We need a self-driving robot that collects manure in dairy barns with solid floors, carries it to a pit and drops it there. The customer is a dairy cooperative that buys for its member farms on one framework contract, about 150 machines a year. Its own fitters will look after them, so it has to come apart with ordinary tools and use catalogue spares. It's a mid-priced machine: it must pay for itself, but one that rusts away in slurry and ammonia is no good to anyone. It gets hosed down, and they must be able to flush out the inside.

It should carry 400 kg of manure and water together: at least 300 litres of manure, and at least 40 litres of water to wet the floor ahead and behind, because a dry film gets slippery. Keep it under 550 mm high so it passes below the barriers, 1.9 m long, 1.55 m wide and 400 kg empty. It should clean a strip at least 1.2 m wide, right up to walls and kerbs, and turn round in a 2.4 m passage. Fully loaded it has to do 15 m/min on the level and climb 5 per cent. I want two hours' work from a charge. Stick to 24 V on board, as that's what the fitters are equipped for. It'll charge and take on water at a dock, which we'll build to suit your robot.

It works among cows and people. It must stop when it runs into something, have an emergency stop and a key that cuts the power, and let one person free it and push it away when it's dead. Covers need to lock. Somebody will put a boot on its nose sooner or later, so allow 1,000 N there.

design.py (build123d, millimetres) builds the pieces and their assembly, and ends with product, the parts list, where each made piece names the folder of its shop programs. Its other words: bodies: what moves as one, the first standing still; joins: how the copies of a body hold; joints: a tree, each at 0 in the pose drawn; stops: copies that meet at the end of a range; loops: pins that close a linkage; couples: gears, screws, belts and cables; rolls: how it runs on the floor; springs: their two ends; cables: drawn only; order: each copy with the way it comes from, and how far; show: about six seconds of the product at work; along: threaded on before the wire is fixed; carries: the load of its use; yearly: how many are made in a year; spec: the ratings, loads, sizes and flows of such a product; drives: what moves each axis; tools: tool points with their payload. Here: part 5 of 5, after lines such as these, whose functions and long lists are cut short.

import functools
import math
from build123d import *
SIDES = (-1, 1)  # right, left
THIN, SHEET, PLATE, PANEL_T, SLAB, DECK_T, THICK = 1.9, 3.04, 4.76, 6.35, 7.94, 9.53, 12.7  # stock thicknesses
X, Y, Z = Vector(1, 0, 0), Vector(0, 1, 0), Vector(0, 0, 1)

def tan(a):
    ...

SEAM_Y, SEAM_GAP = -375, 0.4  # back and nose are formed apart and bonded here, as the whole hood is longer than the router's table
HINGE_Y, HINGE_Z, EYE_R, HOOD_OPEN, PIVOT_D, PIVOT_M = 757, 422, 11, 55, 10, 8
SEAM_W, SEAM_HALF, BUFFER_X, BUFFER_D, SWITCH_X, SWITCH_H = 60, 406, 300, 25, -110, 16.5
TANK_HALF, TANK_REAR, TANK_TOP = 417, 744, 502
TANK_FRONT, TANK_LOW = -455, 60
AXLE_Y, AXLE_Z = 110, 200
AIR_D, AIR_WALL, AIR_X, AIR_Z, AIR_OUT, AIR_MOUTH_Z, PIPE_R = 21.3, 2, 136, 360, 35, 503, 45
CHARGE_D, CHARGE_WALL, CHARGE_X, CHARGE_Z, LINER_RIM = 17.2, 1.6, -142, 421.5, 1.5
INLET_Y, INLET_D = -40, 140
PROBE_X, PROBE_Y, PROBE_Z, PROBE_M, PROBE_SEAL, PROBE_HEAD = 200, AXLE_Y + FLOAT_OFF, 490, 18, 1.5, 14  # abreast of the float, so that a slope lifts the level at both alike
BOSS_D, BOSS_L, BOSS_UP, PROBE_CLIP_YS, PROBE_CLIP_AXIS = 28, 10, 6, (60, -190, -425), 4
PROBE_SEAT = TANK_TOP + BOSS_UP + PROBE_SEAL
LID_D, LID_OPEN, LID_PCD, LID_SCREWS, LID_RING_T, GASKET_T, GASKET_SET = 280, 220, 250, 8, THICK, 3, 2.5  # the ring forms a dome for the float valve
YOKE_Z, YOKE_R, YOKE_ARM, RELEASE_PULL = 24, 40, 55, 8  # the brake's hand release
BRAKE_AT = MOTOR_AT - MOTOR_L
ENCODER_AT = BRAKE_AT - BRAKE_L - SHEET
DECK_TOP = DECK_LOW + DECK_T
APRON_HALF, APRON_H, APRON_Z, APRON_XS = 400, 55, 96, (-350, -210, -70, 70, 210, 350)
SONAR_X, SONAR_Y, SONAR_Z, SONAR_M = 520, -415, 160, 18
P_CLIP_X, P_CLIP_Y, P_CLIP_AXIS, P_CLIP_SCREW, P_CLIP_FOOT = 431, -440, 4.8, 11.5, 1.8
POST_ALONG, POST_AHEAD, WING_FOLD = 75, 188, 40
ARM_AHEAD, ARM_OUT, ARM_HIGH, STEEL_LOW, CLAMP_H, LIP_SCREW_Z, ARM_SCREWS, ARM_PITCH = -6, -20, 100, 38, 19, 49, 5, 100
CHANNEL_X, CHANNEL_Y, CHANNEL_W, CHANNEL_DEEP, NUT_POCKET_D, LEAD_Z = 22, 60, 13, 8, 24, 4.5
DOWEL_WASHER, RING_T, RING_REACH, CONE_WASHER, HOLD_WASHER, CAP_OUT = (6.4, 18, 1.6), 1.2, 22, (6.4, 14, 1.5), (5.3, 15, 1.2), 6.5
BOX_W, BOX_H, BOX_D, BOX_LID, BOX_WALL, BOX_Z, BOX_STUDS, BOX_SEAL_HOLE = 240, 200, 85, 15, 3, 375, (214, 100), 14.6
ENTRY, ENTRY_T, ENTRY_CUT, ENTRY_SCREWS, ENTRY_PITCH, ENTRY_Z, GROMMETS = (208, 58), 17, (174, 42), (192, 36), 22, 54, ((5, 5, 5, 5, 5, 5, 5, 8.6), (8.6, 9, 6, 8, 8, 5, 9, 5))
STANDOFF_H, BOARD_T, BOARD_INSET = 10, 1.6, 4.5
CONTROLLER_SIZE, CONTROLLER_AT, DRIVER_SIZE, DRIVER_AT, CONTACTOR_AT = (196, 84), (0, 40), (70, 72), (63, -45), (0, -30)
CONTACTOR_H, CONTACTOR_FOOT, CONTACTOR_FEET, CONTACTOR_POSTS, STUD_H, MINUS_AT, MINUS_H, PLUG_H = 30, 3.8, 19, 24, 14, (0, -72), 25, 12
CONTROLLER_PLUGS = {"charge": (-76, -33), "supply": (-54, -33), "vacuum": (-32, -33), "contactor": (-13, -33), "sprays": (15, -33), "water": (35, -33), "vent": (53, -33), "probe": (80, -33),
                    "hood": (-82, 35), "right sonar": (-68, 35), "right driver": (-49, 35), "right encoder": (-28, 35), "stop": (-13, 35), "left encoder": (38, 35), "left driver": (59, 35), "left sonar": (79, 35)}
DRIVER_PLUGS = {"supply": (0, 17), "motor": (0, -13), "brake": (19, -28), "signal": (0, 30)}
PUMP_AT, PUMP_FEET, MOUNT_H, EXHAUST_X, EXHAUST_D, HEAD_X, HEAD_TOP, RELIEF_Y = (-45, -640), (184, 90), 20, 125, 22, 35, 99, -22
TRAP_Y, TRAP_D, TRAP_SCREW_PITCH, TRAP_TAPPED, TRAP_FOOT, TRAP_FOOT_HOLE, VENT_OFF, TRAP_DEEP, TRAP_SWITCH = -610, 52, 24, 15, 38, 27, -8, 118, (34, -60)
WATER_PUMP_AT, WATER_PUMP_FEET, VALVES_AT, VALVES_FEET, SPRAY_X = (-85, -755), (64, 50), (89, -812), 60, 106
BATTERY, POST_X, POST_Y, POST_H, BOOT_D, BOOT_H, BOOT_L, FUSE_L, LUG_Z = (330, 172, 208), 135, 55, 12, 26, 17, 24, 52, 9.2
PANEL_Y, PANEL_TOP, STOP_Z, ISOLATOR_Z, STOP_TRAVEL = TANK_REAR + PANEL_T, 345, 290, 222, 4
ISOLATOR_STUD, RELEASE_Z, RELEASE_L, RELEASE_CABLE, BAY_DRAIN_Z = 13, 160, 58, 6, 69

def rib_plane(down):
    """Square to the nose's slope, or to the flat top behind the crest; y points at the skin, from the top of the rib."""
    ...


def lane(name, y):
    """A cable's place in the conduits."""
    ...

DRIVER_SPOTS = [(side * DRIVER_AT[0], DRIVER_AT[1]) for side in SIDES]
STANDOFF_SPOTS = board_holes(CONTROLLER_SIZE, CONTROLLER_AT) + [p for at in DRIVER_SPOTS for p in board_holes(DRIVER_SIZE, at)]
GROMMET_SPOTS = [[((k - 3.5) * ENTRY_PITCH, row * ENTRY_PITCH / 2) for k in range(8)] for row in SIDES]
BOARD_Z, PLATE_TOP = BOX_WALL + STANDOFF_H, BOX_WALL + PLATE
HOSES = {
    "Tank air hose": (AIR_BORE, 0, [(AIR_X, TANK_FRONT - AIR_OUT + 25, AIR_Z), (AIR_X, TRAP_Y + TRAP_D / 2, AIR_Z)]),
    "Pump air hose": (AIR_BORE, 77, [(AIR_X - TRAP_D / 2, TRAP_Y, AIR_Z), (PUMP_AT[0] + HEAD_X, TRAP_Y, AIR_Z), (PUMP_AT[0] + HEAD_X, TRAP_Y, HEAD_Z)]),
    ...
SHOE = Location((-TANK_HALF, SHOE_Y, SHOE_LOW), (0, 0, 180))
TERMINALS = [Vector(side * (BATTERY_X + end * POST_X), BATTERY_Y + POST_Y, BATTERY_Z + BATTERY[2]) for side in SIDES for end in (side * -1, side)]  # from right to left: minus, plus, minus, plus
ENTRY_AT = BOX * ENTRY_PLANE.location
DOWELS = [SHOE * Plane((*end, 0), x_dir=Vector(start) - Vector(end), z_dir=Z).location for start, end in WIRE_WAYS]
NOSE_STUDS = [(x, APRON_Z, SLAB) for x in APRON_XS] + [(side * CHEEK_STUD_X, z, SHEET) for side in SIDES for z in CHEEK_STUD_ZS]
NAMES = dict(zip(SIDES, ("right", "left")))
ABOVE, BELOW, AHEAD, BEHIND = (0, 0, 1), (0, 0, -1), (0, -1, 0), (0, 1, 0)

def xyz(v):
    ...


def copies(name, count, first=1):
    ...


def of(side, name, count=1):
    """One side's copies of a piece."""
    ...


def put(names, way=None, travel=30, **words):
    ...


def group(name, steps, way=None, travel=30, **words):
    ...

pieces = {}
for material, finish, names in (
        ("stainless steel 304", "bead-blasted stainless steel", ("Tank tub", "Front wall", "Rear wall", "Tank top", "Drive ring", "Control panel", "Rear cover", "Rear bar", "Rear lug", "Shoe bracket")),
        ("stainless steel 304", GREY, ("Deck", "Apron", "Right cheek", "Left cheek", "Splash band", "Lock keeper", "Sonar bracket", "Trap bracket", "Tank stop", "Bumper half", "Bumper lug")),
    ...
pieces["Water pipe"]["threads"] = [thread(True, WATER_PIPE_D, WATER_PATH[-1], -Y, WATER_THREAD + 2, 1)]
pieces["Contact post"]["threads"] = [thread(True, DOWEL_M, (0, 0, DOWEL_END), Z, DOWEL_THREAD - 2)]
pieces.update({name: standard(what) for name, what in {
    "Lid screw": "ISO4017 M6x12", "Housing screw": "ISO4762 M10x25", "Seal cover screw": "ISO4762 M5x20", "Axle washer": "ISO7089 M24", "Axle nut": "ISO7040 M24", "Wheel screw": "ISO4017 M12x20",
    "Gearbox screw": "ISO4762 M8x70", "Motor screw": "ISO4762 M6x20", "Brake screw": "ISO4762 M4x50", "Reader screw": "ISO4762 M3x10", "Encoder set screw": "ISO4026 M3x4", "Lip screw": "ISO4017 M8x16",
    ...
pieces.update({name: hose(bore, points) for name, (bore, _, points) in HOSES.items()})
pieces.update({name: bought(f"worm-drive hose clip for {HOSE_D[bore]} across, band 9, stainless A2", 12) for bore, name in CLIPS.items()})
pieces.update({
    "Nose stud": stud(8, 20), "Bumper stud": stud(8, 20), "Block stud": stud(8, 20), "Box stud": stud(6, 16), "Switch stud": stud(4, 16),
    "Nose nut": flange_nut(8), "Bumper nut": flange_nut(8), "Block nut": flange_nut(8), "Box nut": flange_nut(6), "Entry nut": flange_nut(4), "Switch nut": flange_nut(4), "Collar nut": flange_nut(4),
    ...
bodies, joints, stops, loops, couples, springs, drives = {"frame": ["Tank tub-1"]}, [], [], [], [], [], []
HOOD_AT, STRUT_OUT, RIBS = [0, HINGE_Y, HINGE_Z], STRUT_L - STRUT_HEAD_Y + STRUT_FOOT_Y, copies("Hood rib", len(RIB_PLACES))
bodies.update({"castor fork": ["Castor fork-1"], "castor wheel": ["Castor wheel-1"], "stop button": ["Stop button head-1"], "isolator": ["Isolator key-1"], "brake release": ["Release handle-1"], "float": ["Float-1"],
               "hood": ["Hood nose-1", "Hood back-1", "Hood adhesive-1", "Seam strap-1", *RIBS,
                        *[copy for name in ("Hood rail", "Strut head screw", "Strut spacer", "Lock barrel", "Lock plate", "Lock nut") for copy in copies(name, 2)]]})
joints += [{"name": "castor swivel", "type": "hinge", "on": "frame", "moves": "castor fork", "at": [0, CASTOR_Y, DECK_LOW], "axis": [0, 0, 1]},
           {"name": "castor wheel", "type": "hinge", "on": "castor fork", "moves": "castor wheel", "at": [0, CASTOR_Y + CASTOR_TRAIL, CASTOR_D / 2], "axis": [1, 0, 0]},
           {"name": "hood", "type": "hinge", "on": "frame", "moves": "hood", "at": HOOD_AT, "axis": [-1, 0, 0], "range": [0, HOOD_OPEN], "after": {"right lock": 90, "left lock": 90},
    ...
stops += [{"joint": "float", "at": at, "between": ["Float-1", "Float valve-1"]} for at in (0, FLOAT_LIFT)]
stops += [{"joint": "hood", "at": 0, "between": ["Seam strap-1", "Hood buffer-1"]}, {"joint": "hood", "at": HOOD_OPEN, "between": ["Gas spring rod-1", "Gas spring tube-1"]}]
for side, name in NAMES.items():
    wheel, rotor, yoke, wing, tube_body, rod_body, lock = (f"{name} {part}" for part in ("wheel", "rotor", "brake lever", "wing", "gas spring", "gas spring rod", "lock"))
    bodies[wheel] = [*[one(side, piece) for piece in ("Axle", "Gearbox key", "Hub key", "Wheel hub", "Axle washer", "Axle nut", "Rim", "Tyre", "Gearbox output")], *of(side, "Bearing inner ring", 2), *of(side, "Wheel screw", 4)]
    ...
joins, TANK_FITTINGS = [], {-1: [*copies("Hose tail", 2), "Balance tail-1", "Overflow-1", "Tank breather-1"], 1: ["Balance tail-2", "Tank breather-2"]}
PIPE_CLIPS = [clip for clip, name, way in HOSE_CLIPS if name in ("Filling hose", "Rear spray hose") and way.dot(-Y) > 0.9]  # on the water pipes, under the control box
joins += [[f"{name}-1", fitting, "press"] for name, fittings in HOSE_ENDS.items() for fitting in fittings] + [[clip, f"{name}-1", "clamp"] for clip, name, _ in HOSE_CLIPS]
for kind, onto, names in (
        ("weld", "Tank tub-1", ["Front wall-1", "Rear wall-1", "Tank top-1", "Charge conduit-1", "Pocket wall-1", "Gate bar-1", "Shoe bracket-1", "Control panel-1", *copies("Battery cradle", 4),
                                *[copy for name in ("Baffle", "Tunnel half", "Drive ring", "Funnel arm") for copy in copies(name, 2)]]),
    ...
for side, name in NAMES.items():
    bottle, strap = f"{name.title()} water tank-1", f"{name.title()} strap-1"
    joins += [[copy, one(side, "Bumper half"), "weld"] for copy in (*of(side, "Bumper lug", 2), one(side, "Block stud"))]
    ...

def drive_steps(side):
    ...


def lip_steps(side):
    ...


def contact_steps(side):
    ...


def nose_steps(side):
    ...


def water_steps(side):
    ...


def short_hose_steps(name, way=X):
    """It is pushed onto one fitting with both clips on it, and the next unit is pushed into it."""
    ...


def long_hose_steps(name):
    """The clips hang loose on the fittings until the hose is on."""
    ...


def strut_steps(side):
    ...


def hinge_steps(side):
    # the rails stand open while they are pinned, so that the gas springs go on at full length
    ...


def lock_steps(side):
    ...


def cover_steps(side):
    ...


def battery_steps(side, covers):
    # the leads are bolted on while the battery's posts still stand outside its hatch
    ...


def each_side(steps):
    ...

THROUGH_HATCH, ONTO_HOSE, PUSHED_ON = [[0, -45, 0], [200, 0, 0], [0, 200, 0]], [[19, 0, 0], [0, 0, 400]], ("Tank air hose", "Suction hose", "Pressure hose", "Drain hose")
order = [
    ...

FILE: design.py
    put("Air pipe-1", path=[[0, 340, 0], [0, 0, 180]]), put("Charge conduit-1", path=[[6, 0, 0], [0, 320, 0], [0, 0, 130]]), put("Baffle-2", ABOVE, 460), put(["Filling pipe-1", "Water pipe-1"], AHEAD, 1260),
    put("Front conduit-1", AHEAD, 520), put("Front wall-1", AHEAD, 60), put("Rear conduit-1", BEHIND, 580), put("Rear wall-1", BEHIND, 220), put("Tank top-1", ABOVE), put(copies("Battery cradle", 4), BEHIND, 180),
    put(["Lid ring-1", "Probe boss-1", *copies("Strut lug", 2), *copies("Switch stud", 2)], ABOVE), put([*copies("Nose stud", len(NOSE_STUDS)), *copies("Box stud", 4)], AHEAD),
    put(["Control panel-1", *copies("Hinge lug", 2)], BEHIND), *group("rear bar", [put("Rear bar-1"), put("Rear lug-1", -X), put("Rear lug-2", X)], BEHIND, 60), put(["Drive ring-1", "Shoe bracket-1"], -X), put("Drive ring-2", X),
    put("Pocket wall-1", BELOW, 60), put(copies("Funnel arm", 2), BELOW, 60), put("Gate bar-1", BELOW, 60),
    put("Charge bush-1", AHEAD), put("Conduit bush-1", path=[[0, 30, 0], [480, 0, 0]]), put("Conduit bush-2", path=[[0, -30, 0], [480, 0, 0]]),
    *group("float valve", [put(["Float valve-1", "Float-1"]), put("Collar screw-1", X), put("Collar nut-1", -X)], ABOVE, 70),
    put("Lid gasket-1", ABOVE), put(copies("Lid sleeve", LID_SCREWS), ABOVE), put("Flushing lid-1", ABOVE), put(copies("Lid screw", LID_SCREWS), ABOVE), put("Probe seal-1", ABOVE), put("Level probe-1", ABOVE, 40),
    put("Pocket lip-1", BELOW, 70), *[put(of(side, "Pocket sleeve", 2), X * side, 15) for side in SIDES], put("Pocket clamp-1", path=[[0, 240, 0], [0, 0, -70]]),
    *[put(of(side, "Pocket screw", 2), X * side, 22) for side in SIDES], *each_side(lip_steps),
    put("Sealing plate-1", BELOW, 60), put(copies("Gate sleeve", 3), AHEAD), put("Gate clamp-1", BELOW, 60), put(copies("Gate screw", 3), AHEAD),
    *group("shoe", [put("Charging shoe-1"), *each_side(contact_steps), put(copies("Contact screw", 2), ABOVE),
                    *[put(copies(name, 2), BELOW) for name in ("Contact washer", "Contact nut", "Post washer", "Contact lug", "Conical washer", "Post nut")], put(copies("Contact cap", 4), BELOW)], ABOVE, 70),
    put(copies("Shoe screw", 2), ABOVE), *each_side(drive_steps), put("Front plug-1", AHEAD, 40), put("Rear plug-1", path=[[0, 60, 0], [200, 0, 0], [0, 200, 0]]), put("Drain plug-3", BEHIND),
    *group("box", [put("Control box-1"), put("Cable entry-1", BELOW), put(copies("Entry screw", 4), BELOW, 40), put(copies("Entry nut", 4), path=[[0, 0, 20], [0, -80, 0]])], AHEAD),
    put(copies("Box O-ring", 4), AHEAD, 100),
    *group("plate", [put("Mounting plate-1"), put(copies("Standoff", len(STANDOFF_SPOTS)), BEHIND)], AHEAD, 100), put(copies("Box nut", 4), AHEAD, 100),
    put(["Contactor-1", "Minus post-1"], AHEAD, 100), put(copies("Contactor screw", 2), AHEAD, 100), put(["Controller board-1", *copies("Driver board", 2)], AHEAD, 100), put(copies("Board screw", len(STANDOFF_SPOTS)), AHEAD, 100),
    put("Box lid-1", AHEAD), put(copies("Box lid screw", 4), AHEAD), put(PIPE_CLIPS, AHEAD, 45),
    *group("nose", [
        put("Deck-1"), put(["Right cheek-1", "Left cheek-1", "Splash band-1", *copies("Lock keeper", 2), *copies("Sonar bracket", 2), *copies("Tank stop", 2)], ABOVE),
        put(["Apron-1", "Spring pin-2", "Spring pin-4", *copies("Wing post", 2), *copies("Bumper stud", 8)], BELOW), *each_side(nose_steps),
        put(["Castor plate-1", "Castor fork-1", "Castor wheel-1"], BELOW), *[put(of(side, "Castor screw", 2), path=[[0, 0, -14], [side * 40, 0, 0], [0, 0, -120]]) for side in SIDES]], AHEAD, 320),
    *[put(copies(name, len(APRON_XS)), path=[[0, -22, 0], [0, 0, -120]]) for name in ("Nose washer", "Nose nut")],
    *[put(copies(name, 4, len(APRON_XS) + 1), path=[[0, -130, 0], [0, 0, 400]]) for name in ("Nose washer", "Nose nut")],
    put("Nozzle-1", BELOW, 50), put("Bulkhead nut-1", ABOVE, 400), put(["Filler-1", "Rear nozzle-1"], BEHIND, 50), put(copies("Filler screw", 4), BEHIND, 50), *short_hose_steps("Tank air hose", -Y),
    *group("trap", [put("Trap bracket-1"), put("Liquid trap-1", BEHIND), put(copies("Trap screw", 2), AHEAD), put("Vent valve-1", ABOVE, 40), put("Overflow hose clip-2", BELOW)], path=[[0, -28, 0], [0, 0, 400]]),
    put(copies("Trap foot screw", 2), ABOVE, 400), put("Drain hose-1", BELOW, 250),
    put(copies("Pump mount", 4), ABOVE, 150), put("Vacuum pump-1", ABOVE, 60), put(copies("Pump screw", 4), ABOVE), put("Relief valve-1", ABOVE, 40), *each_side(water_steps),
    *short_hose_steps("Suction hose"), put("Water pump-1", path=ONTO_HOSE), *short_hose_steps("Pressure hose"), put("Spray valves-1", path=ONTO_HOSE), put(copies("Deck screw", 6), ABOVE, 100),
    put(["Stop button body-1", "Stop button head-1"], BEHIND), put("Panel nut-1", path=THROUGH_HATCH), put(["Stop button contacts-1", "Isolator-1", "Release body-1"], path=THROUGH_HATCH),
    put(copies("Panel nut", 2, 2), BEHIND), put(["Isolator key-1", "Release handle-1"], BEHIND, 50),
    *battery_steps(-1, copies("Terminal boot", 2)), *battery_steps(1, ["Terminal boot-3", "Fuse holder-1"]),
    *[step for name in HOSES if name not in PUSHED_ON for step in long_hose_steps(name)], *each_side(cover_steps),
    put(["Hood switch-1", *copies("Hood buffer", 2), *copies("Probe clip", len(PROBE_CLIP_YS))], ABOVE), put(copies("Switch nut", 2), ABOVE), *each_side(strut_steps),
    *group("hood frame", [put("Seam strap-1"), put(copies("Hood rail", 2), BELOW), put(RIBS, rib_plane(0).y_dir, 40)], ABOVE, 400), *each_side(hinge_steps),
    *group("hood nose", [put("Hood nose-1"), *each_side(lock_steps)], path=[[0, 10.5, 2.9], [0, 0, 400]]), put("Hood back-1", ABOVE, 60), put("Hood adhesive-1", in_place="poured"),
]

def cable(d, colour, *points):
    """Straight runs through the points, joined by bends; a fourth number on a point is that bend's radius. Cables are drawn in before the box's lid and the rear covers go on."""
    at, through = [Vector(*tuple(p)[:3]) for p in points], []
    ways = [(b - a).normalized() for a, b in zip(at, at[1:])]
    for point, corner, into, out in zip(points[1:], at[1:], ways, ways[1:]):
        reach = (*point, 3.25 * d)[3] * tan(into.get_angle(out) / 2)
        through += [(corner - into * reach, into), (corner + out * reach, out)] * (reach > 0.2)
    return {"d": d, "finish": f"{colour} rubber", "through": [["frame", xyz(p), xyz(way)] for p, way in [(at[0], ways[0]), *through, (at[-1], ways[-1])]]}


def in_box(x, y, z):
    return Vector(x, TANK_FRONT - z, BOX_Z + y)


def plug(name, side=0):
    """The top of a socket on the controller, or on one side's driver."""
    (x, y), (x0, y0) = (DRIVER_PLUGS[name], DRIVER_SPOTS[side > 0]) if side else (CONTROLLER_PLUGS[name], CONTROLLER_AT)
    return in_box(x0 + x, y0 + y, BOARD_Z + BOARD_T + PLUG_H)


def post(end):
    """On the contactor: 1 is the batteries' side and -1 the drives'. 0 is the minus post."""
    if not end:
        return in_box(*MINUS_AT, PLATE_TOP + MINUS_H + STUD_H)
    return in_box(CONTACTOR_AT[0], CONTACTOR_AT[1] - end * CONTACTOR_POSTS / 2, PLATE_TOP + CONTACTOR_H + STUD_H)


def via_entry(row, k, low, end, shift=0):
    """From under the k-th grommet of a row, up through it and on to a socket."""
    grommet = (ENTRY_AT * Pos(*GROMMET_SPOTS[row][k], 0)).position + X * shift
    swerve = [grommet + Z * 22] * (end.Z > BOX_Z - 20)
    return [(grommet.X, grommet.Y, low), *swerve, (end.X if swerve else grommet.X, grommet.Y, end.Z - 8 * (not swerve)), end]


def stud_of(pole, end, ahead=0):
    """On the isolator's back, or so far ahead of it. Pole 1 is the batteries' and -1 the dock's; end -1 is the supply's side."""
    return pole * ISOLATOR_STUD, ISOLATOR_BACK - ahead, ISOLATOR_Z + end * ISOLATOR_STUD


def lug(k, reach=7.5):
    """Where a lead leaves the k-th battery post."""
    return TERMINALS[k] + Vector(0, -reach, LUG_Z)


def bridge(d, colour, a, b, depth):
    """A lead inside the box that arches from one socket to another."""
    return cable(d, colour, a, (a.X, TANK_FRONT - depth, a.Z), (b.X, TANK_FRONT - depth, b.Z), b)


REAR_ROW, FRONT_ROW = (TANK_FRONT - ENTRY_Z - row * ENTRY_PITCH / 2 for row in SIDES)
LEADS_Y, LEADS_Z, ISOLATOR_BACK, PLUG_POLE, TWIN = 622, lug(0).Z, TANK_REAR - 52, 3.6, 2.3
POLES = {-1: "black", 1: "red"}


def shoe_lead(side):
    """From a contact's lug through the charge conduit, to where it turns down beside the box."""
    start, corner, out = (DOWELS[side > 0] * Pos(RING_REACH - 8, 0, LEAD_Z)).position, *((SHOE * Pos(x, side * y, z)).position for x, y, z in ((CHANNEL_X, CHANNEL_Y, LEAD_Z), (CHANNEL_X + 2, TWIN, 6)))
    return [start, corner, out, (CHARGE_X - side * TWIN, out.Y, out.Z, PIPE_R), (CHARGE_X - side * TWIN, FRONT_ROW, out.Z)]


# Supply rails
#   24 V battery: two 12 V 100 Ah in series, 60 A fuse on the plus post, the isolator's first pole, 16 mm2 leads to the contactor and the minus post; 34 A at work, 60 A for a few seconds. The minus is never switched
#   24 V drive: behind the contactor, a pair of 6 mm2 to each driver board; each feeds its motor (13 A, 26 A at peak) and its brake (0.6 A) through a four-core cable.
#        Each driver reports its own motor's current, by which the controller feels an obstacle and stops, and chops it at 27 A (250 N m) whatever the controller asks
#   24 V auxiliary: a pair of 6 mm2 from before the contactor, 15 A fuse on the controller; low-side outputs for vacuum pump (5 A), water pump (1.7 A, measured, so it stops when the tanks run dry),
#        two spray valves (0.2 A each), vent valve (0.4 A), charge relay and contactor coil; it also feeds both sonars and the level probe, whose signals go to the controller's inputs.
#        The trap's level switch lies in parallel with the probe's output, so either one reports a full tank
#   5 V, 0.5 A from the controller's step-down converter: both encoders, on counter inputs; 3.3 V, 0.3 A from that: processor, radio, gyroscope and A/D converter
#   Stop circuit: the contactor's coil current passes the stop button's first contact, the brake release's switch and the hood switch, so any one cuts the drives and the brakes' coils; the button's
#        second contact cuts the drivers' enable line. The same loop precharges the drivers through 100 ohm, and the controller reads that rail to find a welded contactor.
#        Its two leads and the spray valves' end in latching JST XA plugs, each with its own pin count, which fit none of the other sockets
#   Charging, 29 V 15 A: the shoe's contacts, 4 mm2 leads, the isolator's second pole, a 20 A fuse and a relay (open until docked) on the controller, the battery rail. So with the key out neither
#        the batteries nor the dock reach the box. A diode and 24 ohm across the relay wake a flat battery
#   Motor and encoder leads are fast on their drive and end in keyed plugs in the box; the brake's release cable ends in a nipple at the handle. Cords draw them through the conduits as the drive slides in,
#        and the split plugs go in after them
cables = [
    cable(8, "black", lug(1), lug(1, 57), lug(2, 57), lug(2)),
    cable(8, "red", lug(3, FUSE_L - BOOT_L + BOOT_D / 2), (lug(3).X, LEADS_Y, LEADS_Z), (32, LEADS_Y, LEADS_Z), (32, LEADS_Y, stud_of(1, -1)[2]), stud_of(1, -1, 26), stud_of(1, -1)),
    cable(8, "red", stud_of(1, 1), stud_of(1, 1, 27), lane("plus", 612), lane("plus", FRONT_ROW), *via_entry(1, 4, 246, post(1))),
    cable(8, "black", lug(0), (lug(0).X, LEADS_Y, LEADS_Z), (lane("minus", 0)[0], LEADS_Y, LEADS_Z), lane("minus", LEADS_Y), lane("minus", FRONT_ROW), *via_entry(1, 3, 246, post(0))),
    cable(4, "black", *shoe_lead(-1), (CHARGE_X + TWIN, FRONT_ROW, 230), *via_entry(1, 0, 230, plug("charge") - X * PLUG_POLE, -TWIN)),
    cable(4, "red", *shoe_lead(1), (CHARGE_X - TWIN, FRONT_ROW, AXLE_Z), (-70, -548, AXLE_Z), lane("dock", -548), lane("dock", 640), stud_of(-1, -1, 16), stud_of(-1, -1)),
    cable(4, "red", stud_of(-1, 1), stud_of(-1, 1, 20), lane("charge", 622), lane("charge", -538), *via_entry(1, 0, AXLE_Z, plug("charge") + X * PLUG_POLE, TWIN - 0.2)),
    cable(5, "yellow", (0, PANEL_Y - 47, STOP_Z - 8), (0, 682, STOP_Z - 8), lane("stop", 604), lane("stop", REAR_ROW), *via_entry(0, 3, 240, plug("stop"))),
    cable(4, "yellow", *[(x, TANK_REAR - 28, z) for x, z in ((-20, RELEASE_Z), (-34, RELEASE_Z), (-34, STOP_Z), (-11, STOP_Z))]),
    cable(5, "yellow", (SWITCH_X, SEAM_Y - 13, TANK_TOP + 8), (SWITCH_X, SEAM_Y - 30, TANK_TOP + 8), (-128, TANK_FRONT + 15, TANK_TOP + 8), (-128, REAR_ROW, TANK_TOP + 8), (-128, REAR_ROW, 226),
          *via_entry(0, 0, 226, plug("hood"))),
    cable(6, "black", (-110, PUMP_AT[1] + 35, DECK_TOP + MOUNT_H + 42), (-110, -575, DECK_TOP + MOUNT_H + 42), *via_entry(1, 2, 228, plug("vacuum"))),
    cable(5, "black", (WATER_PUMP_AT[0], -712, DECK_TOP + 60), (WATER_PUMP_AT[0], -712, 244), (WATER_PUMP_AT[0], -556, 244), (33, -556, 240), *via_entry(1, 5, 234, plug("water"))),
    cable(5, "black", (SPRAY_X, VALVES_AT[1], DECK_TOP + 106), (SPRAY_X, VALVES_AT[1], 270), (98, -580, 262), (22, -566, 226), (22, -530, 226), *via_entry(0, 4, 226, plug("sprays"))),
    cable(5, "black", (AIR_X + VENT_OFF - 15, TRAP_Y, AIR_Z + 60), (92, TRAP_Y, AIR_Z + 60), (104, -570, AIR_Z + 25), (104, -570, 228), *via_entry(1, 7, 228, plug("vent"))),
    cable(4, "grey", *[(PROBE_X, y, z) for y, z in ((PROBE_Y - 7, PROBE_SEAT + 10), (PROBE_Y - 35, PROBE_SEAT + 10), (PROBE_Y - 70, TANK_TOP + PROBE_CLIP_AXIS), (TANK_FRONT - 7.5, TANK_TOP + PROBE_CLIP_AXIS),
                                                    (TANK_FRONT - 7.5, 440))], (154, TANK_FRONT - 7.5, 440), (154, REAR_ROW, 405), (154, REAR_ROW, 232), *via_entry(0, 7, 232, plug("probe") + X * TWIN, TWIN)),
    cable(4, "grey", *[(AIR_X, y, z) for y, z in ((TRAP_Y + TRAP_SWITCH[0], AIR_Z + TRAP_SWITCH[1]), (-550, AIR_Z + TRAP_SWITCH[1]), (-520, 224))], *via_entry(0, 7, 224, plug("probe") - X * TWIN, -TWIN)),
    *[bridge(5, colour, post(pole > 0), plug("supply") + X * pole * PLUG_POLE, 84 + 4 * pole) for pole, colour in POLES.items()],
    bridge(3, "black", in_box(CONTACTOR_AT[0] - 6, CONTACTOR_AT[1] + 17, PLATE_TOP + CONTACTOR_H), plug("contactor"), 58),
]
for side, name in NAMES.items():
    motor_x, reader_x, flank, low = TANK_HALF + BRAKE_AT, TANK_HALF + ENCODER_AT - 5, f"{name} motor", f"{name} low"
    tab, nipple = ((side * (TANK_HALF + at), AXLE_Y, AXLE_Z - YOKE_ARM) for at in (ENCODER_AT, BRAKE_AT - YOKE_Z))
    casing = cable(5, "black", (side * RELEASE_CABLE, TANK_REAR - RELEASE_L, RELEASE_Z), (side * RELEASE_CABLE, 660, RELEASE_Z, 60), (*lane(low, 605), 60), (*lane(low, AXLE_Y + 60), 35), (side * 14, *tab[1:], 35), tab)
    wire = [["brake release", [side * 4, TANK_REAR - 27, RELEASE_Z], [0, -1, 0]], *casing["through"], [f"{name} brake lever", xyz(nipple), [side, 0, 0]]]
    cables += [
        cable(9, "orange", (side * motor_x, AXLE_Y + 9, AXLE_Z + 53), (side * 20, AXLE_Y + 9, AXLE_Z + 53), lane(flank, AXLE_Y - 10), lane(flank, FRONT_ROW),
              *via_entry(1, 1 + 5 * (side > 0), 226, plug("motor", side))),
        cable(3, "red", (side * (motor_x - 26), AXLE_Y - 8, AXLE_Z + 37), (side * (motor_x - 26), AXLE_Y - 8, AXLE_Z + 52), (side * motor_x, AXLE_Y - 8, AXLE_Z + 52)),
        cable(5, "grey", (side * reader_x, AXLE_Y, AXLE_Z + 39), (side * reader_x, AXLE_Y, AXLE_Z + 57), *[(side * (reader_x - 8), AXLE_Y - 34, z) for z in (AXLE_Z + 57, lane(low, 0)[2])],
              lane(low, AXLE_Y - 34), lane(low, REAR_ROW), *via_entry(0, 2 + 3 * (side > 0), 200, plug(f"{name} encoder"))),
        cable(5, "grey", (side * (SONAR_X - SHEET - 38), SONAR_Y, SONAR_Z), (side * 465, SONAR_Y, SONAR_Z),
              *[(side * x, y, DECK_TOP + P_CLIP_AXIS) for x, y in ((P_CLIP_X, SONAR_Y), (P_CLIP_X, TANK_FRONT - 7.5), (380, TANK_FRONT - 7.5))],
              (side * 195, TANK_FRONT - 7, 272), (side * 148, TANK_FRONT - 7, 272), (side * 105, -480, 222), *via_entry(0, 1 + 5 * (side > 0), 215, plug(f"{name} sonar"))),
        casing, {"d": 1.5, "finish": "stainless steel", "through": wire},  # the brake's Bowden cable
        *[bridge(5, colour, post(-(pole > 0)), plug("supply", side) + X * pole * PLUG_POLE, 71 + 4 * pole) for pole, colour in POLES.items()],
        bridge(4, "grey", plug("signal", side), plug(f"{name} driver"), 56), bridge(3, "red", plug("motor", side), plug("brake", side), 52)]

product = {
    "name": "Barn manure collecting robot", "yearly": 150,
    "pieces": pieces, "bodies": bodies, "joins": joins, "joints": joints, "stops": stops, "loops": loops, "couples": couples, "springs": springs, "drives": drives, "cables": cables, "order": order,
    "rolls": {"along": [0, -1, 0], "wheels": [["right wheel", "Tyre-1"], ["left wheel", "Tyre-2"], ["castor wheel", "Castor wheel-1"]]},
    "tools": [{"on": "Tank tub-1", "at": [0, INLET_Y, TANK_LOW], "payload_kg": 400}],
    "carries": [{"on": ["Tank tub-1"], "newtons": 3750}, {"on": ["Deck-1"], "newtons": 490}],  # manure and water
    "show": [{"move": {"roll": 700}, "seconds": 2, "steady": True},
             {"move": {"roll": 1100, "right wing": WING_FOLD, "left wing": WING_FOLD}, "seconds": 1.2, "steady": True},
             {"move": {"roll": 1500, "right wing": 0, "left wing": 0}, "seconds": 1.2, "steady": True},
             {"move": {"right lock": 90, "left lock": 90}, "seconds": 0.4}, {"move": {"hood": HOOD_OPEN}, "seconds": 1.6}],
    "spec": {"grams": 356000, "volts": 24,
             "loads": [{"on": "Hood nose-1", "newtons": 1000, "way": [0, 0, -1], "at": [0, -740, 427]}],  # a tread on the nose
             "flows": [{"of": "air", "bar": 0.08, "in": [0, INLET_Y, STEEL_LOW], "out": [AIR_X, TANK_FRONT - AIR_OUT + 3, AIR_Z], "bore": 16}]},  # 0.08 bar of vacuum
}
